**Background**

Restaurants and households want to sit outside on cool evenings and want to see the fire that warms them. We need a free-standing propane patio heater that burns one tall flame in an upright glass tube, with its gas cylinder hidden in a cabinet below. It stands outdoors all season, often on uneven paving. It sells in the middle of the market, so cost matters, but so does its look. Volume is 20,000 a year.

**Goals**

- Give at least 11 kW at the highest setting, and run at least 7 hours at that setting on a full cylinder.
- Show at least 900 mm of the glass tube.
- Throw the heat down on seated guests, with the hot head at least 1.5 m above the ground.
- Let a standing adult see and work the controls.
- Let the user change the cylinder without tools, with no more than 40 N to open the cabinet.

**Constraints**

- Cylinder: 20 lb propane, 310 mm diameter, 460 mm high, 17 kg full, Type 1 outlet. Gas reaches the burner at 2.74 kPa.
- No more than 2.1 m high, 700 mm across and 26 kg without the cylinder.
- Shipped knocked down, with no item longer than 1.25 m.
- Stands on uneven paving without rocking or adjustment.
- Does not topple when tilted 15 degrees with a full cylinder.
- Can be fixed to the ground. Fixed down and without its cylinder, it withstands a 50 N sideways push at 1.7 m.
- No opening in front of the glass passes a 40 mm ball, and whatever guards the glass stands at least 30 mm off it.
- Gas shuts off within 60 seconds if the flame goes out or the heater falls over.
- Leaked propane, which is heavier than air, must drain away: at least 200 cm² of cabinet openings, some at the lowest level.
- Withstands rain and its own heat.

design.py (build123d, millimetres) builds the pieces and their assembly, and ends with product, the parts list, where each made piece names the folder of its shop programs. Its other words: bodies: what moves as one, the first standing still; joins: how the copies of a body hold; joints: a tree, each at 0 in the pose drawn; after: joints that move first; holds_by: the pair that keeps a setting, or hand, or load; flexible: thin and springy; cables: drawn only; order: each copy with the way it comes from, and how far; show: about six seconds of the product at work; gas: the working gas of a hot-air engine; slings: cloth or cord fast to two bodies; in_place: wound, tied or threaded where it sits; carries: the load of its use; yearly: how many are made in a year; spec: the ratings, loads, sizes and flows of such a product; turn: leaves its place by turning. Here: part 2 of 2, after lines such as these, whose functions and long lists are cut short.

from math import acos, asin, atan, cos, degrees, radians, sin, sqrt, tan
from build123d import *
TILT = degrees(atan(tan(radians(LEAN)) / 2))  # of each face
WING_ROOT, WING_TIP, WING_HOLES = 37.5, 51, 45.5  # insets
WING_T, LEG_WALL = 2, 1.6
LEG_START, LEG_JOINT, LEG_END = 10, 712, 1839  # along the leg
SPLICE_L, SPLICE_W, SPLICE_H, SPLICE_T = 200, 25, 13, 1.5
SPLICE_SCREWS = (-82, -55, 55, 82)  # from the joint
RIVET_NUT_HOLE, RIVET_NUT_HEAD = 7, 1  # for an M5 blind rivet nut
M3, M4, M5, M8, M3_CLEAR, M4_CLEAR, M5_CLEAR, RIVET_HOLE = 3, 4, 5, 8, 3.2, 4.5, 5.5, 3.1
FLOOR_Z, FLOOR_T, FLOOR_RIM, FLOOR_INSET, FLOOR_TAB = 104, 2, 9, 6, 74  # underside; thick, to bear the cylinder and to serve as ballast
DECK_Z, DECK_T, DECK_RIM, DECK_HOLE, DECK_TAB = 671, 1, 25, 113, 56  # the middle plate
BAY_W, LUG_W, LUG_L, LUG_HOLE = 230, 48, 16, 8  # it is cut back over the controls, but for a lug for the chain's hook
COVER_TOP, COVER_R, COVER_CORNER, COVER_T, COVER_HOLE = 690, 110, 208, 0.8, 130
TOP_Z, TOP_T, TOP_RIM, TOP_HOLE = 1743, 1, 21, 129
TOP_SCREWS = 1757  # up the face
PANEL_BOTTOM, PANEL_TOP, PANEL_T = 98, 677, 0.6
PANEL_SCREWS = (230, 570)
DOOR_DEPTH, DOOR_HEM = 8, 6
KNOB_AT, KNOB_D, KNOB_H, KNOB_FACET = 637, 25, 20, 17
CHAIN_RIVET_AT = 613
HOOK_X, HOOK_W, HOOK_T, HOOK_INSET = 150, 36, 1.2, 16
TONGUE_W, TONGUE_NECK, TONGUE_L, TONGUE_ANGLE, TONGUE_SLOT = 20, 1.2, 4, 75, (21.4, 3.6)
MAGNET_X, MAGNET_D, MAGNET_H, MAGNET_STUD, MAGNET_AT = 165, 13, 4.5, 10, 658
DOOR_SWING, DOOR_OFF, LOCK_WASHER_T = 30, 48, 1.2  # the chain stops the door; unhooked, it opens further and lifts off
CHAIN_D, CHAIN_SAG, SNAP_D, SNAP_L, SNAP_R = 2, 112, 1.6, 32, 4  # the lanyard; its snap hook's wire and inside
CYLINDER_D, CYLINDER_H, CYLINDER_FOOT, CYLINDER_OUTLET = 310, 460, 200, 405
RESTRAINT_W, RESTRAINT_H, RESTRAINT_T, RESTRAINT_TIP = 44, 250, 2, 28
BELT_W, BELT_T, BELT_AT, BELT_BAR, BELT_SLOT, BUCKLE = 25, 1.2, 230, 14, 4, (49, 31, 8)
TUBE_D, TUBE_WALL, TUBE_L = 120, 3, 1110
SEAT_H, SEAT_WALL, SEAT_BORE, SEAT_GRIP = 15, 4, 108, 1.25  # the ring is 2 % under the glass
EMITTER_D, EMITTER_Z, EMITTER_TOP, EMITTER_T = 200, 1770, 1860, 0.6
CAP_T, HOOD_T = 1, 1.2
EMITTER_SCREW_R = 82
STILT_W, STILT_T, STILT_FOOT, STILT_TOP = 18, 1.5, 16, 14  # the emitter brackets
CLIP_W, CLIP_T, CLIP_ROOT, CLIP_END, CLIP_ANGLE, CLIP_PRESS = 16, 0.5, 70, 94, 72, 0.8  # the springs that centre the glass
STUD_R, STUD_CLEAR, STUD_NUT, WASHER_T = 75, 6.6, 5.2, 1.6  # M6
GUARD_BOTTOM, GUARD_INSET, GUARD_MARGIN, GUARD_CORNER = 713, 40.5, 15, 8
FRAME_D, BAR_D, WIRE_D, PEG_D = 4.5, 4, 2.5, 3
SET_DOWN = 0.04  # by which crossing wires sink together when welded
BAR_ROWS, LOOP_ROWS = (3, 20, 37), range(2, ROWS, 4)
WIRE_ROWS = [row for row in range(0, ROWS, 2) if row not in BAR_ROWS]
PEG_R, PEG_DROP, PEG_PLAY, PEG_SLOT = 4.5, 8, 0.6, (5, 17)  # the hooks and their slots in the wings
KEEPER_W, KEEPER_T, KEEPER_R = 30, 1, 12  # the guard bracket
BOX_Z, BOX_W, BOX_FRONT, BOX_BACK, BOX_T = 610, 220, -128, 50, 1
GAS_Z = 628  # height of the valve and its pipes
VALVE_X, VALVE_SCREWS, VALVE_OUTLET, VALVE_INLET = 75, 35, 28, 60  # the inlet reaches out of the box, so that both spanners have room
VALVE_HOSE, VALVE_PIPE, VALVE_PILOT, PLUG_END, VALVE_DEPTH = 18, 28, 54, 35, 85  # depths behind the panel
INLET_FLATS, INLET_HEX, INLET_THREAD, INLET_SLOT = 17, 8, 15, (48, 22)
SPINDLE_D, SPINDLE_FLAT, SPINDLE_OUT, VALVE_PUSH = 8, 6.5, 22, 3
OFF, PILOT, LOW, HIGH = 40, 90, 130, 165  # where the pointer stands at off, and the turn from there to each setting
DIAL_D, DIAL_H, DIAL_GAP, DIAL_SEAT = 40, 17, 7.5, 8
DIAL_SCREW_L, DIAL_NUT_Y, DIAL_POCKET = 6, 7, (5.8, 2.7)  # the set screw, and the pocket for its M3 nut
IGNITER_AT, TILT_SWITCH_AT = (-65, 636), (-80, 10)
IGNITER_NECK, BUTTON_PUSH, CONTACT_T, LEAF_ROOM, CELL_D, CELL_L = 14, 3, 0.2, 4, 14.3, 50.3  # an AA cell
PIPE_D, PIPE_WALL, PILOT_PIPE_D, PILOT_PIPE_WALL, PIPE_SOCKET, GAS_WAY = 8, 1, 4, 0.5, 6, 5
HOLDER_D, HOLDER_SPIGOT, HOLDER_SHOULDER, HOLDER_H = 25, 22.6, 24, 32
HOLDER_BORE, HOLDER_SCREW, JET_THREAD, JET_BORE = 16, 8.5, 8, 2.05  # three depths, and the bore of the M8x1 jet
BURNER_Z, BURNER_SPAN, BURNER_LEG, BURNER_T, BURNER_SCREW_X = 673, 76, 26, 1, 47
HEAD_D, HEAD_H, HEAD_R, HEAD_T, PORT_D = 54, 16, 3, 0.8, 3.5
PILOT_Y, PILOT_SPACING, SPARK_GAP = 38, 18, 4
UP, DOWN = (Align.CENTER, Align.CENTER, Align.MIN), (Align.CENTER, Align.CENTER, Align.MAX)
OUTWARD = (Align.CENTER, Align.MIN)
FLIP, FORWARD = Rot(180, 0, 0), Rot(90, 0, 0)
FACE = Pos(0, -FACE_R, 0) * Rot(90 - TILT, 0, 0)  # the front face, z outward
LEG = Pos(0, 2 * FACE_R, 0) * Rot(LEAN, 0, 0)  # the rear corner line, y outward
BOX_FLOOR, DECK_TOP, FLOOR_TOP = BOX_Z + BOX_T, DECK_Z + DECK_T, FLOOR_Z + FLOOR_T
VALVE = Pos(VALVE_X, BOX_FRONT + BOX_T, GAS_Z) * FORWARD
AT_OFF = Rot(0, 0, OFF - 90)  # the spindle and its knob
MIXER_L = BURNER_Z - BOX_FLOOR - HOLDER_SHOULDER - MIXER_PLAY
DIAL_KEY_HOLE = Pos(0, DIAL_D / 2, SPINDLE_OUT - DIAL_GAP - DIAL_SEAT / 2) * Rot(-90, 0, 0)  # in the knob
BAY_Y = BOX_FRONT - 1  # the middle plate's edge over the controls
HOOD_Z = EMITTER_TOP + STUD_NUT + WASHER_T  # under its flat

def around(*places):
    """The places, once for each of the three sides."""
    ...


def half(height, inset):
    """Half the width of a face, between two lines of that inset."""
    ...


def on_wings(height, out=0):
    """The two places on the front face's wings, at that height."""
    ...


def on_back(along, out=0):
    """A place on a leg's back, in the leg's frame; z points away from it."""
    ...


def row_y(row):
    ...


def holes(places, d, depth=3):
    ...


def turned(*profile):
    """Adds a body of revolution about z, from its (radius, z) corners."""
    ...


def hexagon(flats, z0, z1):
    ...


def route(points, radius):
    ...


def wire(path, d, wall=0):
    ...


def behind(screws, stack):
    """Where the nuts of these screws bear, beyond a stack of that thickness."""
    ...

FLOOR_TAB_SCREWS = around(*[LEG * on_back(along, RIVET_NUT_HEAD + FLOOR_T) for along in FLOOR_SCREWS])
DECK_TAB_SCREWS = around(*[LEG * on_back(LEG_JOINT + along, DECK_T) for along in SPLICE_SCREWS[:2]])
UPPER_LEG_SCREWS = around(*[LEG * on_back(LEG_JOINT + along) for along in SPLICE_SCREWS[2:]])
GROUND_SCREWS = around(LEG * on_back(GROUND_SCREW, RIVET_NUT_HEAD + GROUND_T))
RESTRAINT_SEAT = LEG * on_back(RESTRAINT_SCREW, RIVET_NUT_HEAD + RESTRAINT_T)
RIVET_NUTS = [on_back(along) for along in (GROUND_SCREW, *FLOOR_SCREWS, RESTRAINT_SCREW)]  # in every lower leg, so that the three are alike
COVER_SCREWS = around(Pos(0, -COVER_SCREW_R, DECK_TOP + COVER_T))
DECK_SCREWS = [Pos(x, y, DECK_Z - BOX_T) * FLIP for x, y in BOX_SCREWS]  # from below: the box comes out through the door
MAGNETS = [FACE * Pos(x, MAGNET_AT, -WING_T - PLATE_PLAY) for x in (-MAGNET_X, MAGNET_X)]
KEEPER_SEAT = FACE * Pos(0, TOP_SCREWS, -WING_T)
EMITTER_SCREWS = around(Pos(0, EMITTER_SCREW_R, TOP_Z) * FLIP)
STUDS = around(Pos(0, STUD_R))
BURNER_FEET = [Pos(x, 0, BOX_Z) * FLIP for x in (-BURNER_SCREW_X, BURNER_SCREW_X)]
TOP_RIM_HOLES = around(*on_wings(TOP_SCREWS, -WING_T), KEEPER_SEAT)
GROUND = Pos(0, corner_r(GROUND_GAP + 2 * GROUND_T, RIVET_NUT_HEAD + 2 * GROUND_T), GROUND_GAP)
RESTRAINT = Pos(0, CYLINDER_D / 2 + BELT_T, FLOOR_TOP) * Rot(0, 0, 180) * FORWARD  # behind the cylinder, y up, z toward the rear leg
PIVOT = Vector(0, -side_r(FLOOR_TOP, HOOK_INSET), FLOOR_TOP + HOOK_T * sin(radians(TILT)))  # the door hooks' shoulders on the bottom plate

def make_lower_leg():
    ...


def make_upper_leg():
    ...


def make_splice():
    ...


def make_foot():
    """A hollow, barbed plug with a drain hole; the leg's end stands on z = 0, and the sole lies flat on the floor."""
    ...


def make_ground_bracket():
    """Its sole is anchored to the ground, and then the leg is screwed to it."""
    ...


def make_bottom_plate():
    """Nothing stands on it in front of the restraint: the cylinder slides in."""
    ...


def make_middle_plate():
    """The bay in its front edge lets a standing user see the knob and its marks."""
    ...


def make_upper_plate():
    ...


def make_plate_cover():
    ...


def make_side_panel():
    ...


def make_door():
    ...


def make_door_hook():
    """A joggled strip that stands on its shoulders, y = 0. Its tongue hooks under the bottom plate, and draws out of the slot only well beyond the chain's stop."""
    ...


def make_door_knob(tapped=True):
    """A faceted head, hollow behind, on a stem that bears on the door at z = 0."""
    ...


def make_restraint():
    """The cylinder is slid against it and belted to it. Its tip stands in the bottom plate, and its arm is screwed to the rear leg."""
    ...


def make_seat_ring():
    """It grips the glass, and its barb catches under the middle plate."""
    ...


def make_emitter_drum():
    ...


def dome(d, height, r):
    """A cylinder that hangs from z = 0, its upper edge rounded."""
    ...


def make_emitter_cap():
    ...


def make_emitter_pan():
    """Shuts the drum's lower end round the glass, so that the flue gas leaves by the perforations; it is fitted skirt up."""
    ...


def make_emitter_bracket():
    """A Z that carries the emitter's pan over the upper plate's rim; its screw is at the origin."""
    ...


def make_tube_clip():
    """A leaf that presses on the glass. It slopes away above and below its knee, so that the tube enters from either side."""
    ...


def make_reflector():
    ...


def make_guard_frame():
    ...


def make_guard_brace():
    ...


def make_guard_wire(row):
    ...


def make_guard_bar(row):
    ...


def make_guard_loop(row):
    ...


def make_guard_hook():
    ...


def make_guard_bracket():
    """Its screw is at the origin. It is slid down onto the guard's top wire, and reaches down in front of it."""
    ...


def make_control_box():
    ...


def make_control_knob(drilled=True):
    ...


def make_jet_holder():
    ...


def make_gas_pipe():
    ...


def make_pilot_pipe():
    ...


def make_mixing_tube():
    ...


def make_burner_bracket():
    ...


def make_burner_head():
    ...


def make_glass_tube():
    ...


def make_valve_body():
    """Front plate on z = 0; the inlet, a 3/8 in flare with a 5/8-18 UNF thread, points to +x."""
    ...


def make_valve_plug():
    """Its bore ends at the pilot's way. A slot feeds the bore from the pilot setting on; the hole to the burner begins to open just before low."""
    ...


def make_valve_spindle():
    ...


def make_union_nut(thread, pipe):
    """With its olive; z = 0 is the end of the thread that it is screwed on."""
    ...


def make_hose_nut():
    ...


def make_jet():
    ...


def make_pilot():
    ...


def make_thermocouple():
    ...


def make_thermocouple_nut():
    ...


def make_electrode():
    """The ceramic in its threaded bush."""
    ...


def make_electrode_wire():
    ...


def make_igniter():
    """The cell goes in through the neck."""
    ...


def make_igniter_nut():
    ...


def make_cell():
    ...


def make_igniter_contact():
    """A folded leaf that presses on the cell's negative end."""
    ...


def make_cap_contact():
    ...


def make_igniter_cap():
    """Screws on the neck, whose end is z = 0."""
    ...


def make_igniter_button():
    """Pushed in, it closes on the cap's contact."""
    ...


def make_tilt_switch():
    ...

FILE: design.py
def make_magnet():
    with BuildPart() as magnet:
        Cylinder(MAGNET_D / 2, MAGNET_H, align=UP)
        Cylinder(M3 / 2, MAGNET_STUD, align=DOWN)
    return magnet.part


def make_snap_hook():
    """It hangs from z = 0; its gate is drawn shut."""
    with BuildSketch(Plane.YZ) as outline:
        with Locations((0, -SNAP_L / 2)):
            SlotOverall(SNAP_L + SNAP_D, 2 * SNAP_R + SNAP_D, rotation=90)
    return wire(outline.sketch.wire(), SNAP_D)

def make_door_chain():
    """Hangs slack from its snap hook to its eye on the door; a wire rope serves as the chain."""
    loop = SNAP * Pos(0, 0, -SNAP_L - SNAP_D / 2 - 0.1)
    top = loop.position - (0, 0, CHAIN_D)
    eye, low = [(DOOR * Pos(0, CHAIN_RIVET_AT - drop, -CHAIN_D / 2 - 0.6)).position for drop in (8, CHAIN_SAG)]
    with BuildPart() as chain:
        with BuildSketch(DOOR * Pos(0, CHAIN_RIVET_AT)):
            with Locations((0, -3)):
                SlotOverall(16, 10, rotation=90)
            Circle(RIVET_HOLE / 2, mode=Mode.SUBTRACT)
        extrude(amount=-1)
        add(loop * FORWARD * Pos(0, 0, -1.2) * make_washer(SNAP_D + 0.6, SNAP_D + 0.6 + 2 * CHAIN_D, 2.4))
        add(wire(route([top, (0, top.Y, low.Z), low, eye], 10), CHAIN_D))
    return chain.part


def make_belt():
    """Round the cylinder and behind the restraint's middle bar. Its buckle, front left, is drawn closed and in one with it."""
    r, (length, width, depth) = CYLINDER_D / 2, BUCKLE
    with BuildPart() as belt:
        with BuildSketch():
            for grow, mode in ((BELT_T, Mode.ADD), (0, Mode.SUBTRACT)):
                Circle(r + grow, mode=mode)
                Rectangle(BELT_BAR + 2 * grow, r + BELT_T + RESTRAINT_T + grow, align=OUTWARD, mode=mode)
        extrude(amount=BELT_W / 2, both=True)
        with BuildSketch(Rot(0, 0, -30) * Pos(0, -r - BELT_T / 4) * FORWARD):
            RectangleRounded(length, width, 3)
            with GridLocations(0, width + 8, 1, 2):  # where the fingers press its prongs
                Circle(7, mode=Mode.SUBTRACT)
        extrude(amount=depth)
    return belt.part


def make_cylinder():
    """Its valve's outlet, Type 1 with a 1-5/16 in Acme thread, points to +x."""
    r, foot = CYLINDER_D / 2, CYLINDER_FOOT / 2
    with BuildPart() as cylinder:
        with Locations((0, 0, 20)):
            Cylinder(r, 345, align=UP)
        fillet(cylinder.edges().filter_by(GeomType.CIRCLE), 100)
        turned((foot - 3, 0), (foot, 0), (foot, 45), (foot - 3, 45))
        turned((foot - 3, 340), (foot, 340), (foot, CYLINDER_H), (foot - 3, CYLINDER_H))
        with Locations((foot, 0, 370)):  # the collar's opening
            Box(60, 140, CYLINDER_H, align=UP, mode=Mode.SUBTRACT)
        turned((0, 360), (16, 360), (16, 425), (6, 425), (6, 435), (28, 435), (28, 447), (0, 447))
        with Locations(Pos(0, 0, CYLINDER_OUTLET) * Rot(0, 90, 0)):
            Cylinder(33.3 / 2, 45, align=UP)
    return cylinder.part


def make_regulator():
    """Along z from the end of the cylinder's outlet: hand nut, body, hose ferrule."""
    with BuildPart() as regulator:
        turned((33.3 / 2, -16), (26, -16), (26, 18), (8, 18), (8, 115), (0, 115), (0, 0), (33.3 / 2, 0))
        with Locations(Pos(0, 0, 58) * Rot(0, -90, 0)):
            Cylinder(31, 26)
            Cylinder(13, 26, align=UP)
    return regulator.part


# Standard fasteners
def make_pan_screw(d, length):
    with BuildPart() as screw:
        add(Pos(0, 0, 0.74 * d) * dome(1.9 * d, 0.74 * d, 0.45 * d))
        turned((0, 0), (d / 2, 0), (d / 2, 0.6 - length), (d / 2 - 0.6, -length), (0, -length))
        with Locations((0, 0, 0.74 * d)), PolarLocations(0, 2, 0, 180):
            Box(0.9 * d, 0.18 * d, 0.4 * d, align=DOWN, mode=Mode.SUBTRACT)
    return screw.part


def make_hex_bolt(d, length, flats, head):
    with BuildPart() as bolt:
        hexagon(flats, 0, head)
        turned((0, 0), (d / 2, 0), (d / 2, 0.6 - length), (d / 2 - 0.6, -length), (0, -length))
    return bolt.part


def make_nut(d, flats, height):
    with BuildPart() as nut:
        hexagon(flats, 0, height)
        holes([Pos()], d, height)
    return nut.part


def make_weld_nut(d, flats, height):
    """DIN 928 as welded, its projections melted down."""
    with BuildPart() as nut:
        Box(flats, flats, height, align=UP)
        holes([Pos()], d, height)
    return nut.part


def make_set_screw():
    with BuildPart() as screw:
        turned((0, 0), (M3 / 2, 0), (M3 / 2, 0.4 - DIAL_SCREW_L), (M3 / 2 - 0.4, -DIAL_SCREW_L), (0, -DIAL_SCREW_L))
        with BuildSketch():
            RegularPolygon(0.75, 6, major_radius=False)
        extrude(amount=-2, mode=Mode.SUBTRACT)
    return screw.part


def make_washer(bore, d, t):
    with BuildPart() as washer:
        turned((bore / 2, 0), (d / 2, 0), (d / 2, t), (bore / 2, t))
    return washer.part


def make_wing_nut(d):
    wing = [(0.8 * d, 0.3 * d), (2.5 * d, 2.3 * d), (1.7 * d, 2.6 * d), (0.7 * d, 1.3 * d)]
    with BuildPart() as nut:
        Cone(d, 0.8 * d, 1.3 * d, align=UP)
        with BuildSketch(Plane.XZ):
            Polygon(*wing, *[(-x, y) for x, y in wing[::-1]], align=None)
        extrude(amount=0.2 * d, both=True)
        holes([Pos()], d, 3 * d)
    return nut.part


def make_rivet(grip):
    with BuildPart() as rivet:
        turned((0, 1.8), (1.7, 1.3), (2.6, 0), (1.5, 0), (1.5, -grip), (2.6, -grip), (1.7, -grip - 1.3), (0, -grip - 1.8))
    return rivet.part


def make_rivet_nut():
    with BuildPart() as nut:
        turned((2.8, RIVET_NUT_HEAD), (5, RIVET_NUT_HEAD), (5, 0), (3.45, 0), (3.45, -12), (M5 / 2, -12), (M5 / 2, -6.5), (2.8, -6.5))
    return nut.part


GUARDS = around(FACE * Pos(0, GUARD_BOTTOM))
MIRRORED = (Pos(), Rot(0, 180, 0))
DOOR = FACE * Pos(0, 0, DOOR_DEPTH - PANEL_T)
LUG_BAR = (LUG_L - LUG_HOLE) / 2  # in front of its hole
SNAP = Pos(0, BAY_Y - LUG_L + LUG_BAR / 2, DECK_TOP + SNAP_R - sqrt(SNAP_R ** 2 - LUG_BAR ** 2 / 4))
BURNER_TOP = Pos(0, 0, BURNER_Z + BURNER_T)
DIAL = VALVE * AT_OFF * Pos(0, 0, DIAL_GAP)
DIAL_SCREW = DIAL * DIAL_KEY_HOLE * Pos(0, 0, -DIAL_D / 2) * Rot(0, 0, 90)  # on the spindle's axis
IGNITER = Pos(IGNITER_AT[0], BOX_FRONT, IGNITER_AT[1]) * FORWARD
IGNITER_MOUTH = IGNITER * Pos(0, 0, IGNITER_NECK)
CYLINDER = Pos(0, 0, FLOOR_TOP) * Rot(0, 0, -30)
REGULATOR = CYLINDER * Pos(45, 0, CYLINDER_OUTLET) * Rot(0, 90, 0)
HOSE_NUT = VALVE * Pos(VALVE_INLET, 0, -VALVE_HOSE) * Rot(0, 90, 0)
HOOKS = [Pos(side * half(GUARD_BOTTOM + row_y(row), WING_HOLES), row_y(row) - (BAR_D + PEG_D) / 2) for row in BAR_ROWS for side in (-1, 1)]

WELD_NUTS = {  # kind: {the copy that carries them: their places}
    "Weld nut": {"Middle plate-1": behind(COVER_SCREWS, COVER_T + DECK_T) + behind(DECK_SCREWS, BOX_T + DECK_T),
                 **{f"Splice-{n}": behind([leg * on_back(LEG_JOINT + along) for along in SPLICE_SCREWS], LEG_WALL + SPLICE_T) for n, leg in enumerate(around(LEG), 1)}},
    "Stainless weld nut": {"Upper plate-1": behind(TOP_RIM_HOLES, TOP_T), "Burner bracket-1": behind(BURNER_FEET, BOX_T + BURNER_T)},
    "Emitter nut": {f"Emitter bracket-{n}": behind([screw], TOP_T + CLIP_T + STILT_T) for n, screw in enumerate(EMITTER_SCREWS, 1)},
}


def weld_nuts(kind):
    """(carrier, place) of each nut of a kind."""
    return [(carrier, place) for carrier, places in WELD_NUTS[kind].items() for place in places]


def copies(piece, places):
    return [place * piece for place in places]


def on_guards(piece, *places):
    return [guard * place * piece for guard in GUARDS for place in places]


def wires(row):
    return on_guards(make_guard_wire(row), Pos(0, row_y(row), BAR_D - WIRE_D / 2 + SET_DOWN))


def bars(row):
    return on_guards(make_guard_bar(row), Pos(0, row_y(row), BAR_D / 2 + SET_DOWN))


def loops(row):
    return on_guards(make_guard_loop(row), *[Pos(0, row_y(row), BAR_D + FRAME_D + WIRE_D / 2 - SET_DOWN) * side for side in MIRRORED])


if __name__ == "__main__":
    screw, middle_screw, long_screw = (make_pan_screw(M5, length) for length in (8, 10, 16))
    washer, weld_nut, small_union = make_washer(6.4, 18, WASHER_T), make_weld_nut(M5, 9, 4.2), make_union_nut(8, PILOT_PIPE_D)
    assembly = Compound(children=[
        *copies(make_lower_leg(), around(LEG)),  # Lower leg
        *copies(make_upper_leg(), around(LEG)),  # Upper leg
        *copies(make_splice(), around(LEG * on_back(LEG_JOINT, -LEG_WALL) * FLIP * Rot(0, 0, 90))),  # Splice
        *copies(make_foot(), around(LEG * Pos(0, 0, LEG_START))),  # Foot
        *copies(make_rivet_nut(), around(*[LEG * place for place in RIVET_NUTS])),  # Rivet nut
        *copies(make_ground_bracket(), around(GROUND)),  # Ground bracket
        *copies(long_screw, GROUND_SCREWS),  # Ground bracket screw
        *[place * weld_nut for _, place in weld_nuts("Weld nut")],  # Weld nut
        *[place * weld_nut for _, place in weld_nuts("Stainless weld nut")],  # Stainless weld nut
        *[place * make_weld_nut(M4, 7, 3.5) for _, place in weld_nuts("Emitter nut")],  # Emitter nut
        Pos(0, 0, FLOOR_Z) * make_bottom_plate(),  # Bottom plate-1
        *copies(long_screw, FLOOR_TAB_SCREWS),  # Bottom plate screw
        RESTRAINT * make_restraint(),  # Cylinder restraint-1
        RESTRAINT_SEAT * long_screw,  # Restraint screw-1
        Pos(0, 0, FLOOR_TOP + BELT_AT) * make_belt(),  # Cylinder belt-1
        Pos(0, 0, DECK_Z) * make_middle_plate(),  # Middle plate-1
        *copies(middle_screw, DECK_TAB_SCREWS + UPPER_LEG_SCREWS),  # Splice screw
        Pos(0, 0, COVER_TOP - COVER_T) * make_plate_cover(),  # Plate cover-1
        *copies(screw, COVER_SCREWS),  # Cover screw
        *copies(make_side_panel(), around(FACE)[1:]),  # Side panel
        *copies(make_pan_screw(4.2, 9.5), around(*[place for height in PANEL_SCREWS for place in on_wings(height, PANEL_T)])[4:]),  # Panel screw
        DOOR * make_door(),  # Door-1
        *copies(make_door_hook(), [Pos(PIVOT + (x, 0, 0)) * Rot(90 - TILT, 0, 0) * Pos(0, 0, -HOOK_T) for x in (-HOOK_X, HOOK_X)]),  # Door hook
        DOOR * Pos(0, KNOB_AT, PANEL_T) * make_door_knob(),  # Door knob-1
        DOOR * Pos(0, KNOB_AT) * FLIP * make_washer(5.1, 9.2, LOCK_WASHER_T),  # Lock washer-1
        DOOR * Pos(0, KNOB_AT, -LOCK_WASHER_T) * FLIP * middle_screw,  # Knob screw-1
        *copies(make_magnet(), [DOOR * Pos(x, MAGNET_AT, -MAGNET_H) for x in (-MAGNET_X, MAGNET_X)]),  # Door magnet
        *copies(make_nut(M3, 5.5, 1.5), MAGNETS),  # Setting nut
        *copies(make_nut(M3, 5.5, 2.4), behind(MAGNETS, DECK_T)),  # Magnet nut
        SNAP * make_snap_hook(),  # Snap hook-1
        Pos() * make_door_chain(),  # Door chain-1
        DOOR * Pos(0, CHAIN_RIVET_AT, PANEL_T) * make_rivet(1.6),  # Chain rivet-1
        Pos(0, 0, DECK_TOP) * make_seat_ring(),  # Seat ring-1
        Pos(0, 0, DECK_TOP + SEAT_WALL) * make_glass_tube(),  # Glass tube-1
        Pos(0, 0, TOP_Z) * make_upper_plate(),  # Upper plate-1
        *copies(screw, around(*on_wings(TOP_SCREWS))),  # Upper plate screw
        *copies(make_tube_clip(), around(Pos(0, 0, TOP_Z + TOP_T))),  # Tube clip
        *copies(make_emitter_bracket(), around(Pos(0, EMITTER_SCREW_R, TOP_Z + TOP_T + CLIP_T) * Rot(0, 0, 90))),  # Emitter bracket
        *copies(make_pan_screw(M4, 8), EMITTER_SCREWS),  # Emitter screw
        Pos(0, 0, EMITTER_Z) * FLIP * make_emitter_pan(),  # Emitter pan-1
        Pos(0, 0, EMITTER_Z) * Rot(0, 0, 30) * make_emitter_drum(),  # Emitter drum-1
        Pos(0, 0, EMITTER_TOP) * make_emitter_cap(),  # Emitter cap-1
        *copies(make_hex_bolt(6, 20, 10, 4), [stud * Pos(0, 0, EMITTER_TOP - CAP_T) * FLIP for stud in STUDS]),  # Reflector stud
        *copies(make_nut(6, 10, STUD_NUT), [stud * Pos(0, 0, EMITTER_TOP) for stud in STUDS]),  # Stud nut
        *copies(washer, [stud * Pos(0, 0, z) for z in (HOOD_Z - WASHER_T, HOOD_Z + HOOD_T) for stud in STUDS]),  # Washer
        Pos(0, 0, HOOD_Z) * make_reflector(),  # Reflector-1
        *copies(make_wing_nut(6), [stud * Pos(0, 0, HOOD_Z + HOOD_T + WASHER_T) * Rot(0, 0, 90) for stud in STUDS]),  # Wing nut
        *on_guards(make_guard_frame(), Pos(0, 0, BAR_D + FRAME_D / 2)),  # Guard frame
        *on_guards(make_guard_brace(), Pos(0, 0, BAR_D + FRAME_D / 2)),  # Guard brace
        *on_guards(make_guard_hook(), *HOOKS),  # Guard hook
        *bars(3),  # Guard bar 3
        *bars(20),  # Guard bar 20
        *bars(37),  # Guard bar 37
        *wires(0),  # Guard wire 0
        *wires(2),  # Guard wire 2
        *wires(4),  # Guard wire 4
        *wires(6),  # Guard wire 6
        *wires(8),  # Guard wire 8
        *wires(10),  # Guard wire 10
        *wires(12),  # Guard wire 12
        *wires(14),  # Guard wire 14
        *wires(16),  # Guard wire 16
        *wires(18),  # Guard wire 18
        *wires(22),  # Guard wire 22
        *wires(24),  # Guard wire 24
        *wires(26),  # Guard wire 26
        *wires(28),  # Guard wire 28
        *wires(30),  # Guard wire 30
        *wires(32),  # Guard wire 32
        *wires(34),  # Guard wire 34
        *wires(36),  # Guard wire 36
        *wires(38),  # Guard wire 38
        *wires(40),  # Guard wire 40
        *loops(2),  # Guard loop 2
        *loops(6),  # Guard loop 6
        *loops(10),  # Guard loop 10
        *loops(14),  # Guard loop 14
        *loops(18),  # Guard loop 18
        *loops(22),  # Guard loop 22
        *loops(26),  # Guard loop 26
        *loops(30),  # Guard loop 30
        *loops(34),  # Guard loop 34
        *loops(38),  # Guard loop 38
        *copies(make_guard_bracket(), around(KEEPER_SEAT)),  # Guard bracket
        *copies(screw, around(KEEPER_SEAT * Pos(0, 0, KEEPER_T))),  # Bracket screw
        Pos(0, 0, BOX_Z) * make_control_box(),  # Control box-1
        *copies(screw, DECK_SCREWS),  # Box screw
        VALVE * make_valve_body(),  # Valve body-1
        VALVE * make_valve_plug(),  # Valve plug-1
        VALVE * AT_OFF * make_valve_spindle(),  # Valve spindle-1
        *copies(make_pan_screw(4, 5), [VALVE * Pos(x * VALVE_SCREWS / 2, 0, BOX_T) for x in (-1, 1)]),  # Valve screw
        DIAL * make_control_knob(),  # Control knob-1
        DIAL_SCREW * Pos(0, 0, SPINDLE_FLAT - SPINDLE_D / 2 + DIAL_SCREW_L) * make_set_screw(),  # Set screw-1
        DIAL_SCREW * Pos(0, 0, DIAL_NUT_Y) * FLIP * make_nut(M3, 5.5, 2.4),  # Set screw nut-1
        Pos(0, 0, GAS_Z) * make_gas_pipe(),  # Gas pipe-1
        VALVE * Pos(-VALVE_OUTLET, 0, -VALVE_PIPE) * Rot(0, -90, 0) * make_union_nut(12, PIPE_D),  # Gas pipe nut-1
        Pos(0, 0, GAS_Z) * make_pilot_pipe(),  # Pilot pipe-1
        VALVE * Pos(-VALVE_OUTLET, 0, -VALVE_PILOT) * Rot(0, -90, 0) * small_union,  # Pilot pipe nut-1
        BURNER_TOP * Pos(0, PILOT_Y, -16) * FLIP * small_union,  # Pilot pipe nut-2
        Pos(0, 0, BOX_FLOOR) * make_jet_holder(),  # Jet holder-1
        Pos(0, 0, BOX_FLOOR + HOLDER_H) * make_jet(),  # Jet-1
        Pos(0, 0, BURNER_Z - MIXER_L) * make_mixing_tube(),  # Mixing tube-1
        Pos(0, 0, BURNER_Z) * make_burner_bracket(),  # Burner bracket-1
        BURNER_TOP * Pos(0, 0, HEAD_H) * make_burner_head(),  # Burner head-1
        *copies(screw, [*BURNER_FEET, Pos(0, 0, BOX_Z) * FLIP]),  # Burner screw
        BURNER_TOP * Pos(0, PILOT_Y) * make_pilot(),  # Pilot-1
        BURNER_TOP * Pos(PILOT_SPACING, PILOT_Y) * make_electrode(),  # Electrode-1
        BURNER_TOP * Pos(PILOT_SPACING, PILOT_Y) * make_electrode_wire(),  # Electrode wire-1
        *copies(make_nut(8, 13, 4), [Pos(x, PILOT_Y, BURNER_Z) * FLIP * Rot(0, 0, 30) for x in (0, PILOT_SPACING)]),  # Lock nut M8
        BURNER_TOP * Pos(-PILOT_SPACING, PILOT_Y) * make_thermocouple(),  # Thermocouple-1
        Pos(-PILOT_SPACING, PILOT_Y, BURNER_Z) * FLIP * make_nut(6, 10, 3),  # Lock nut M6-1
        VALVE * Pos(0, 0, -VALVE_DEPTH) * FLIP * make_thermocouple_nut(),  # Thermocouple nut-1
        Pos(*TILT_SWITCH_AT, BOX_FLOOR) * make_tilt_switch(),  # Tilt switch-1
        Pos(*TILT_SWITCH_AT, BOX_Z) * FLIP * screw,  # Switch screw-1
        IGNITER * make_igniter(),  # Igniter-1
        IGNITER * make_igniter_nut(),  # Igniter nut-1
        IGNITER_MOUTH * Pos(0, 0, -CELL_L) * make_cell(),  # Cell-1
        IGNITER_MOUTH * Pos(0, 0, -CELL_L - LEAF_ROOM) * make_igniter_contact(),  # Igniter contact-1
        IGNITER_MOUTH * make_cap_contact(),  # Cap contact-1
        IGNITER_MOUTH * make_igniter_cap(),  # Igniter cap-1
        IGNITER_MOUTH * make_igniter_button(),  # Igniter button-1
        HOSE_NUT * make_hose_nut(),  # Hose nut-1
        REGULATOR * make_regulator(),  # Regulator-1
        CYLINDER * make_cylinder(),  # Gas cylinder-1
    ])


def made(name, material, finish, **words):
    return {name: {"folder": name.lower().replace(" ", "_"), "material": material, "finish": finish, **words}}


def stainless(size):
    return {"bought": size, "material": "stainless steel 304", "finish": "stainless steel"}


def unit(name, material, finish, grams, *threads):
    """A bought part; each thread is (male, diameter, pitch, from, to), the ends as points or as heights on z."""
    point = lambda end: list(end) if isinstance(end, tuple) else [0, 0, end]
    return {"bought": name, "material": material, "finish": finish, "grams": grams,
            "threads": [{"male": male, "d": d, "pitch": pitch, "from": point(a), "to": point(b)} for male, d, pitch, a, b in threads]}


def each(name, last, first=1):
    return [f"{name}-{n}" for n in range(first, last + 1)]


def way(place, direction=(0, 0, 1)):
    return list(Plane(place).from_local_coords(direction) - place.position)


def put(names, direction=(0, 0, 1), travel=40):
    return {"put": [names] if isinstance(names, str) else names, "from": list(direction), "travel": travel}


def fasten(name, places, first=1, travel=20):
    """One step for each fastener, along its own axis."""
    return [put(f"{name}-{n}", way(place), travel) for n, place in enumerate(places, first)]


def group(name, *steps):
    return {"group": name, "steps": [{"put": [steps[0]]}, *steps[1:]]}


def nutted(carrier, *onward):
    """The group of a copy and its weld nuts, named as the copy in lower case; onward is the rest of a way in that isn't straight."""
    paths = {nut: [way(place, (0, 0, 6 if onward else 80)), *onward] for nut, on, place in NUT_SEATS if on == carrier}
    return group(carrier.lower(), carrier, *[{"put": [nut], "path": path} for nut, path in paths.items()])


def lead(d, finish, *ends):
    """A cable through (place, direction) pairs."""
    return {"d": d, "finish": finish, "through": [["frame", list(place.position), list(direction)] for place, direction in ends]}


def guard_copies(n):
    """Guard n's frame, and its brace, bars, cross wires, loops and hooks."""
    return (f"Guard frame-{n}", f"Guard brace-{n}", [f"Guard bar {row}-{n}" for row in BAR_ROWS], [f"Guard wire {row}-{n}" for row in WIRE_ROWS],
            [name for row in LOOP_ROWS for name in each(f"Guard loop {row}", 2 * n, 2 * n - 1)], each("Guard hook", 6 * n, 6 * n - 5))


def guard_welds(n):  # resistance welds at the crossings
    frame, brace, rods, cross, hairpins, hooks = guard_copies(n)
    crossings = [[name, upright, "weld"] for name in rods + cross + hairpins for upright in (frame, brace)]
    return [[brace, frame, "weld"], *crossings, *[[hook, rods[k // 2], "weld"] for k, hook in enumerate(hooks)]]


def guard_steps(n):
    frame, brace, rods, cross, hairpins, hooks = guard_copies(n)
    out, back = way(GUARDS[n - 1]), way(GUARDS[n - 1], (0, 0, -1))
    return [group(f"guard {n}", frame, put(brace, out), put(rods + cross, back), put(hairpins[::2], out), put(hairpins[1::2], out), put(hooks, back)),
            {"put": [f"@guard {n}"], "path": [way(GUARDS[n - 1], (0, PEG_DROP + 3.5, 0)), way(GUARDS[n - 1], (0, 0, 60))]}]


STEEL, SHEET, COPPER, BLACK = "stainless steel 430", "stainless steel", "#a8603c paint", "black paint"

VALVE_NAME = "gas safety valve with pilot outlet and flame failure device, propane 14 kW, spindle 8"
IGNITER_NAME = "pulse igniter 1.5 V, one outlet, M18x1.5"
BUTTON_NAME = "igniter's screw cap M18x1.5 with sprung push button"
ELECTRODE_NAME = "spark electrode M8x1, ceramic 5 x 35, long tip"
LANYARD_NAME = "wire-rope lanyard 2 x 300 with an eye and a snap hook"
HOSE_NAME = "propane regulator 2.74 kPa with Type 1 nut, 600 mm hose and 3/8 in flare nut"
X, Y, Z, LEFT, FRONT, BELOW = (1, 0, 0), (0, 1, 0), (0, 0, 1), (-1, 0, 0), (0, -1, 0), (0, 0, -1)
GUARD_PIECES = ["frame", "brace", "hook", *[f"{kind} {row}" for kind, rows in (("bar", BAR_ROWS), ("wire", WIRE_ROWS), ("loop", LOOP_ROWS)) for row in rows]]
NUT_SEATS = [(f"{kind}-{n}", carrier, place) for kind in WELD_NUTS for n, (carrier, place) in enumerate(weld_nuts(kind), 1)]
UNDER_THE_RIM = [way(FACE, (0, 0, -10)), [0, 0, -50], [0, -200, 0]]
PROBE_TAIL, VALVE_TAIL = BURNER_TOP * Pos(-PILOT_SPACING, PILOT_Y, -14), VALVE * Pos(0, 0, -VALVE_DEPTH - 5)

product = {
    "name": "Pyramid patio heater",
    "yearly": 20000,
    "pieces": {
        **made("Lower leg", "aluminium 6063-T6", "aluminium"),
        **made("Upper leg", "aluminium 6063-T6", "aluminium"),  # laser-marked with the warning on a flat flank; the mark isn't drawn
        **made("Splice", "steel S355MC", "zinc steel"),
        **made("Foot", "TPE", "black plastic"),
        **made("Ground bracket", "steel DC01", "zinc steel"),  # each comes with 1 mm of packing for its sole, which isn't drawn
        **made("Bottom plate", "steel DC01", BLACK),
        **made("Cylinder restraint", "steel DC01", BLACK),
        **made("Middle plate", "steel DC01", BLACK),
        **made("Plate cover", STEEL, SHEET),
        **made("Side panel", STEEL, COPPER),
        **made("Door", STEEL, COPPER),
        **made("Door hook", STEEL, COPPER),
        **made("Door knob", "zinc", "copper"),
        **made("Seat ring", "silicone", "black rubber"),
        **made("Upper plate", STEEL, "blackened steel"),
        **made("Tube clip", "stainless spring steel 301", "blackened steel", flexible=True),
        **made("Emitter bracket", "stainless steel 304", "blackened steel"),
        **made("Emitter pan", "stainless steel 304", "blackened steel"),
        **made("Emitter drum", "stainless steel 304", "blackened steel"),
        **made("Emitter cap", "stainless steel 304", "blackened steel"),
        **made("Reflector", "aluminium 3003-H14", "aluminium"),
        **{name: entry for piece in GUARD_PIECES for name, entry in made(f"Guard {piece}", "mild steel S235", "chrome").items()},
        **made("Guard bracket", STEEL, SHEET),
        **made("Control box", STEEL, SHEET),
        **made("Control knob", "PA6", "black plastic"),
        **made("Gas pipe", "copper", "copper"),
        **made("Pilot pipe", "copper", "copper"),
        **made("Jet holder", "brass C360", "brass"),
        **made("Mixing tube", "stainless steel 304", SHEET),
        **made("Burner bracket", "stainless steel 304", SHEET),
        **made("Burner head", "stainless steel 304", SHEET),
        "Glass tube": unit("quartz glass tube 120 x 3 x 1110", "glass", "clear", 2690),  # fused quartz
        "Valve body": unit(VALVE_NAME, "aluminium", "aluminium", 190,
                           (True, 15.9, 1.41, (VALVE_INLET, 0, -VALVE_HOSE), (VALVE_INLET - INLET_THREAD, 0, -VALVE_HOSE)),
                           (True, 12, 1, (-VALVE_OUTLET, 0, -VALVE_PIPE), (9 - VALVE_OUTLET, 0, -VALVE_PIPE)),
                           (True, 8, 1, (-VALVE_OUTLET, 0, -VALVE_PILOT), (9 - VALVE_OUTLET, 0, -VALVE_PILOT)),
                           (False, 8, 1, -VALVE_DEPTH, 7 - VALVE_DEPTH),
                           *[(False, 4, 0.7, (x * VALVE_SCREWS / 2, 0, 0), (x * VALVE_SCREWS / 2, 0, -5)) for x in (-1, 1)]),
        "Valve plug": unit(VALVE_NAME, "brass", "brass", 20),
        "Valve spindle": unit(VALVE_NAME, "steel", "zinc steel", 11),
        "Gas pipe nut": unit("union nut M12x1 with olive for 8 mm tube", "brass", "brass", 9, (False, 12, 1, -6, 0)),
        "Pilot pipe nut": unit("union nut M8x1 with olive for 4 mm tube", "brass", "brass", 5, (False, 8, 1, -6, 0)),
        "Jet": unit(f"gas jet M8x1, {JET_BORE} mm", "brass", "brass", 5, (True, 8, 1, -6, 0)),
        "Pilot": unit("pilot burner for propane, three flames, M8x1", "stainless steel 304", SHEET, 20, (True, 8, 1, -16, 0)),
        "Thermocouple": unit("thermocouple 400 mm with interrupter leads, head M6x0.75", "copper", "copper", 10, (True, 6, 0.75, -14, 0)),
        "Thermocouple nut": unit("thermocouple's valve nut M8x1", "brass", "brass", 4, (True, 8, 1, -7, 0)),
        "Electrode": unit(ELECTRODE_NAME, "alumina ceramic", "white glazed ceramic", 8, (True, 8, 1, -10, 0)),
        "Electrode wire": unit(ELECTRODE_NAME, "heat-resisting steel FeCrAl", SHEET, 0.8),
        "Igniter": unit(IGNITER_NAME, "PA6-GF30", "black plastic", 42, (True, 18, 1.5, 0, IGNITER_NECK)),
        "Igniter contact": {**unit(IGNITER_NAME, "phosphor bronze", "brass", 0.2), "flexible": True},
        "Cell": {"bought": "CELL AA"},
        "Igniter cap": unit(BUTTON_NAME, "PA6-GF30", "black plastic", 5, (False, 18, 1.5, -7, 0)),
        "Cap contact": unit(BUTTON_NAME, "brass", "brass", 0.2),
        "Igniter button": unit(BUTTON_NAME, "PA6", "red plastic", 2),
        "Igniter nut": unit("igniter's panel nut M18x1.5", "PA6-GF30", "black plastic", 2, (False, 18, 1.5, 0, 6)),
        "Tilt switch": unit("tilt switch for a thermocouple loop, two 6.3 mm tabs", "brass", "brass", 30, (False, M5, 0.8, 0, 9)),
        "Regulator": unit(HOSE_NAME, "zinc", "zinc steel", 450, (False, 33.3, 5.08, -16, 0)),
        "Hose nut": unit("hose end, 3/8 in flare nut 5/8-18 UNF with ferrule", "brass", "brass", 40, (False, 15.9, 1.41, -10, 0)),
        "Gas cylinder": unit("propane cylinder 20 lb, full", "steel", "white paint", 17000, (True, 33.3, 5.08, (45, 0, CYLINDER_OUTLET), (25, 0, CYLINDER_OUTLET))),  # the user's own, not sold with it
        "Cylinder belt": unit("webbing strap 25 x 1200 with side-release buckle", "fabric", "black fabric", 35),
        "Door magnet": unit("ferrite pot magnet 13 x 4.5 with M3 x 10 stud, 1 kg", "ferrite magnet in a steel pot", "zinc steel", 4, (True, M3, 0.5, -MAGNET_STUD, 0)),
        "Door chain": {**unit(LANYARD_NAME, "stainless steel cord", SHEET, 6), "flexible": True},
        "Snap hook": unit(LANYARD_NAME, "stainless steel 304", SHEET, 1.5),
        "Rivet nut": unit("blind rivet nut M5, flat head, sheet 0.5-3, steel", "zinc steel", "zinc steel", 2, (False, M5, 0.8, -6.5, -12)),  # without the bulge that setting raises
        "Weld nut": unit("square weld nut DIN 928 M5, unplated", "steel", "zinc steel", 2, (False, M5, 0.8, 0, 4.2)),  # coated with its carrier
        "Stainless weld nut": unit("square weld nut DIN 928 M5, A2", "stainless steel 304", SHEET, 2, (False, M5, 0.8, 0, 4.2)),
        "Emitter nut": unit("square weld nut DIN 928 M4, A2", "stainless steel 304", SHEET, 1, (False, M4, 0.7, 0, 3.5)),
        "Lock washer": unit("spring lock washer M5, DIN 127 B, 5.1 x 9.2 x 1.2", "stainless steel 304", SHEET, 0.4),  # pressed flat; without its split
        **{f"{name} screw": stainless("ISO7045 M5x10") for name in ("Splice", "Knob")},
        **{f"{name} screw": stainless("ISO7045 M5x8") for name in ("Cover", "Upper plate", "Bracket", "Box", "Burner", "Switch")},
        **{f"{name} screw": stainless("ISO7045 M5x16") for name in ("Bottom plate", "Ground bracket", "Restraint")},
        "Emitter screw": stainless("ISO7045 M4x8"),
        "Valve screw": stainless("ISO7045 M4x5"),
        "Panel screw": stainless("TAPPING 4.2x9.5"),  # with a flat end, type F
        "Setting nut": stainless("ISO4035 M3"),  # sets its magnet to the door
        "Magnet nut": stainless("ISO4032 M3"),
        "Set screw": stainless("ISO4026 M3x6"),
        "Set screw nut": stainless("ISO4032 M3"),
        "Reflector stud": stainless("ISO4017 M6x20"),
        "Stud nut": stainless("ISO4032 M6"),
        "Washer": unit("large washer M6, ISO 7093, 6.4 x 18 x 1.6", "stainless steel 304", SHEET, 2.8),
        "Wing nut": stainless("DIN315 M6"),
        "Lock nut M8": stainless("ISO4035 M8x1"),
        "Lock nut M6": stainless("ISO4035 M6x0.75"),
        "Chain rivet": stainless("RIVET 3x1.6"),
    },
    "bodies": {"frame": ["Bottom plate-1"],
               "door": ["Door-1", *each("Door hook", 2), "Door knob-1", "Lock washer-1", "Knob screw-1", "Chain rivet-1"],
               "plug": ["Valve plug-1"], "knob": ["Valve spindle-1", "Control knob-1", "Set screw-1", "Set screw nut-1"], "button": ["Igniter button-1"]},
    "joins": [
        *[[f"Foot-{n}", f"Lower leg-{n}", "press"] for n in (1, 2, 3)],
        *[[f"Rivet nut-{n}", f"Lower leg-{(n + 3) // 4}", "crimp"] for n in range(1, 13)],
        *[[nut, carrier, "weld"] for nut, carrier, _ in NUT_SEATS],  # projection welds
        *[[hook, "Door-1", "weld"] for hook in each("Door hook", 2)],  # spot welds
        *[[name, "Emitter drum-1", "weld"] for name in ("Emitter cap-1", "Emitter pan-1")],  # spot welds
        *[[name, "Emitter pan-1", "weld"] for name in each("Emitter bracket", 3)], *[[name, "Upper plate-1", "weld"] for name in each("Tube clip", 3)],  # spot welds
        ["Gas cylinder-1", "Bottom plate-1", "rests"], *[["Cylinder belt-1", name, "tie"] for name in ("Gas cylinder-1", "Cylinder restraint-1")],
        ["Snap hook-1", "Middle plate-1", "linked"], ["Door chain-1", "Snap hook-1", "tie"],  # the rope's end is looped round the hook
        ["Mixing tube-1", "Burner bracket-1", "weld"], ["Burner head-1", "Burner bracket-1", "weld"],  # TIG, all round
        ["Gas pipe-1", "Jet holder-1", "solder"],  # silver-brazed by torch
        ["Gas pipe nut-1", "Gas pipe-1", "crimp"], *[[nut, "Pilot pipe-1", "crimp"] for nut in each("Pilot pipe nut", 2)],  # each nut turns freely and crimps its olive; nut and olive are one copy
        ["Seat ring-1", "Middle plate-1", "press"], ["Glass tube-1", "Seat ring-1", "press"],
        *[join for n in (1, 2, 3) for join in guard_welds(n)],
    ],
    "joints": [
        {"name": "door", "type": "hinge", "on": "frame", "moves": "door", "at": list(PIVOT), "axis": X, "range": [0, DOOR_SWING],
         "holds_by": ["Door magnet-1", "Door-1"]},
        {"name": "gas", "type": "hinge", "on": "frame", "moves": "plug", "at": list(VALVE.position), "axis": FRONT, "range": [0, HIGH],
         "after": {"push": VALVE_PUSH}},  # the knob is pushed only to leave off and to light, not for the whole turn
        {"name": "push", "type": "slide", "on": "plug", "moves": "knob", "at": list(VALVE.position), "axis": Y, "range": [0, VALVE_PUSH]},
        {"name": "spark", "type": "slide", "on": "frame", "moves": "button", "at": list(IGNITER.position), "axis": Y, "range": [0, BUTTON_PUSH]},
    ],
    "slings": [["Door chain-1", "frame", "door"]],
    "cables": [
        lead(14, "black rubber", (REGULATOR * Pos(0, 0, 115), way(REGULATOR)), (Pos(245, -130, 445), BELOW), (Pos(195, -90, 380), way(REGULATOR, BELOW)),
             (Pos(145, -50, 445), Z), (Pos(212, -100, 565), Z), (HOSE_NUT * Pos(0, 0, 26), LEFT)),  # the hose, with a loop of slack
        lead(3, "copper", (PROBE_TAIL, BELOW), (Pos(-20, 70, 643), Y), (Pos(22, 180, 640), X), (Pos(VALVE_X, 80, GAS_Z), FRONT), (VALVE_TAIL, FRONT)),  # the thermocouple's sheath
        lead(2, "red silicone", (PROBE_TAIL, BELOW), (Pos(-55, 30, 655), LEFT), (Pos(*TILT_SWITCH_AT, BOX_FLOOR + 38) * Pos(5, 0), BELOW)),  # its core, to the tilt switch
        lead(2, "red silicone", (Pos(*TILT_SWITCH_AT, BOX_FLOOR + 38) * Pos(-5, 0), Z), (Pos(0, -30, 655), X), (VALVE_TAIL, FRONT)),
        lead(3, "white silicone", (IGNITER * Pos(-8, 0, -54), Y), (Pos(-61, 5, 638), Y), (Pos(-30, 56, 630), X), (Pos(5, 52, 633), X), (BURNER_TOP * Pos(PILOT_SPACING, PILOT_Y, -28), Z)),  # spark lead
        lead(2, "black silicone", (IGNITER * Pos(8, 0, -54), Y), (Pos(-BURNER_SCREW_X, 0, BOX_FLOOR + 7), BELOW)),  # its earth, on the burner's screw; without its tag
    ],
    "order": [
        *[nutted(carrier) for carrier in ("Middle plate-1", "Burner bracket-1", *each("Splice", 3), *each("Emitter bracket", 3))],
        nutted("Upper plate-1", [0, 0, 40]),
        {"put": ["Bottom plate-1"]},
        put("@middle plate-1"),  # a helper holds it until the legs are screwed on
        *[step for n, leg in enumerate(around(LEG), 1) for step in (
            group(f"leg {n}", f"Lower leg-{n}", put(f"Foot-{n}", way(leg, BELOW)), put(each("Rivet nut", 4 * n, 4 * n - 3), way(leg, FRONT)), put(f"@splice-{n}", way(leg), SPLICE_L)),
            put(f"@leg {n}", way(leg, Y), 60))],
        *fasten("Bottom plate screw", FLOOR_TAB_SCREWS), *fasten("Splice screw", DECK_TAB_SCREWS),
        {"put": ["Cylinder restraint-1"], "path": [way(LEG, (0, 0, 8)), [0, -500, 0]]}, *fasten("Restraint screw", [RESTRAINT_SEAT]),
        *[step for n in (1, 2) for step in (group(f"magnet {n}", f"Door magnet-{n}", put(f"Setting nut-{n}", way(FACE, BELOW))), put(f"@magnet {n}", way(FACE)))],
        {"put": each("Magnet nut", 2), "path": UNDER_THE_RIM},
        put("Seat ring-1"), put("Plate cover-1"), put(each("Cover screw", 3)),
        *[put(f"Upper leg-{n}", way(leg), SPLICE_L / 2 + 5) for n, leg in enumerate(around(LEG), 1)], *fasten("Splice screw", UPPER_LEG_SCREWS, 7),
        group("top", "@upper plate-1", put(each("Tube clip", 3))),
        {"put": ["@top"], "path": [[0, 0, -700], [0, -400, 0]]}, *fasten("Upper plate screw", around(*on_wings(TOP_SCREWS))),
        put("Glass tube-1", Z, TUBE_L + 20),  # into the finished frame; it can also be pushed up between its clips and swung in over the controls
        group("pan", "Emitter pan-1", *[put(name, BELOW) for name in each("@emitter bracket", 3)]),
        group("emitter", "Emitter drum-1", put("Emitter cap-1"), put(each("Reflector stud", 3), BELOW, 130), put(each("Stud nut", 3)), put("@pan", BELOW)),
        put("@emitter", Z, 100), *[{"put": [f"Emitter screw-{n}"], "path": [[0, 0, -100], way(screw, (400, 0, 0))]} for n, screw in enumerate(EMITTER_SCREWS, 1)],
        put(each("Washer", 3)), put("Reflector-1", Z, 80), put(each("Washer", 6, 4)), put(each("Wing nut", 3)),
        *[step for n in (1, 2, 3) for step in guard_steps(n)],
        *fasten("Guard bracket", GUARDS), *fasten("Bracket screw", GUARDS),
        *fasten("Side panel", GUARDS[1:], travel=60), put(each("Panel screw", 4), way(GUARDS[1])), put(each("Panel screw", 8, 5), way(GUARDS[2])),
        # What follows is done through the door, as at a service or a change of cylinder.
        group("burner", "@burner bracket-1", put("Mixing tube-1", BELOW, 70), put("Burner head-1"), put(["Pilot-1", "Thermocouple-1"]), put(["Electrode-1", "Electrode wire-1"]),
              put("Lock nut M8-1", BELOW, 70), put(["Lock nut M8-2", "Lock nut M6-1"], BELOW, 70)),
        group("pilot pipe", "Pilot pipe-1", put("Pilot pipe nut-1", X), put("Pilot pipe nut-2")),
        group("gas train", "Jet holder-1", put("Gas pipe-1", FRONT), put("Gas pipe nut-1", X), put("Jet-1"), put("@pilot pipe"), put("@burner", Z, 80),
              put(["Valve body-1", "Valve plug-1", "Valve spindle-1"], X), put("Thermocouple nut-1", Y)),
        group("control knob", "Control knob-1", put("Set screw nut-1", Y), put("Set screw-1", way(DIAL_SCREW))),
        group("control box", "Control box-1", {"put": ["@gas train"], "path": [[0, SPINDLE_OUT + 2, 0], [-VALVE_INLET / 2, 0, 0], [0, 0, 100]]},
              put(each("Valve screw", 2), FRONT), put(each("Burner screw", 3), BELOW), put("@control knob", FRONT),
              put(["Igniter-1", "Igniter contact-1"], Y, 26), put("Igniter nut-1", FRONT), put("Cell-1", FRONT, 60),
              put(["Igniter cap-1", "Cap contact-1", "Igniter button-1"], FRONT), put("Tilt switch-1", Z, 70), put("Switch screw-1", BELOW)),
        {"put": ["@control box"], "path": [[0, 0, -100], [0, -300, 0]]}, put(each("Box screw", 4), BELOW, 80), put("Hose nut-1", X, 15),
        put("Gas cylinder-1", FRONT, 400), {"put": ["Cylinder belt-1"], "in_place": "threaded"}, put("Regulator-1", way(REGULATOR), 20),
        group("door", "Door-1", put(each("Door hook", 2), way(FACE, BELOW)), put("Door knob-1", way(FACE)), put("Lock washer-1", way(FACE, BELOW)), put("Knob screw-1", way(FACE, BELOW))),
        {"put": ["@door"], "turn": {"at": list(PIVOT), "axis": X, "angle": DOOR_OFF}, "path": [[0, 0, 2.5], way(FACE * Rot(DOOR_OFF - TONGUE_ANGLE, 0, 0), (0, 3, 0)), [0, -160, 135]]},
        {"put": ["Snap hook-1", "Door chain-1"], "in_place": "opened"}, put("Chain rivet-1", way(FACE)),  # its snap hook is opened and clipped into the lug
        # Only for anchoring: the ground brackets come loose in the carton.
        *[put(f"Ground bracket-{n}", way(leg, FRONT)) for n, leg in enumerate(around(LEG), 1)], *fasten("Ground bracket screw", GROUND_SCREWS),
    ],
    "show": [
        {"move": {"door": DOOR_SWING}, "seconds": 1.2}, {"move": {"push": VALVE_PUSH}, "seconds": 0.4}, {"move": {"gas": PILOT}, "seconds": 0.6},
        {"move": {"spark": BUTTON_PUSH}, "seconds": 0.3}, {"light": True, "seconds": 0.6}, {"move": {"spark": 0}, "seconds": 0.3},
        {"move": {"gas": HIGH}, "seconds": 0.8}, {"move": {"push": 0}, "seconds": 0.4}, {"move": {"door": 0}, "seconds": 1.2},
    ],
    "carries": [{"on": ["Bottom plate-1"], "newtons": 170}],  # a full cylinder
    "spec": {
        "size": [None, None, 1885], "watts": 13500, "hot": {"Burner head-1": 500, "Pilot-1": 500, "Emitter drum-1": 450, "Emitter cap-1": 450},
        "mates": [["Jet holder-1", "M8x1"]],
        "flows": [{"of": "propane", "bar": 0.0274, "in": list((HOSE_NUT * Pos(0, 0, 20)).position), "out": out, "open": {"gas": on}, "shut": {"gas": off}, "bore": bore}
                  for out, on, off, bore in (([0, PILOT_Y, BURNER_Z - 5], PILOT, 0, 1), ([0, 0, BOX_FLOOR + HOLDER_H + 5], HIGH, PILOT, JET_BORE))],  # to the pilot, then to the burner
    },
}
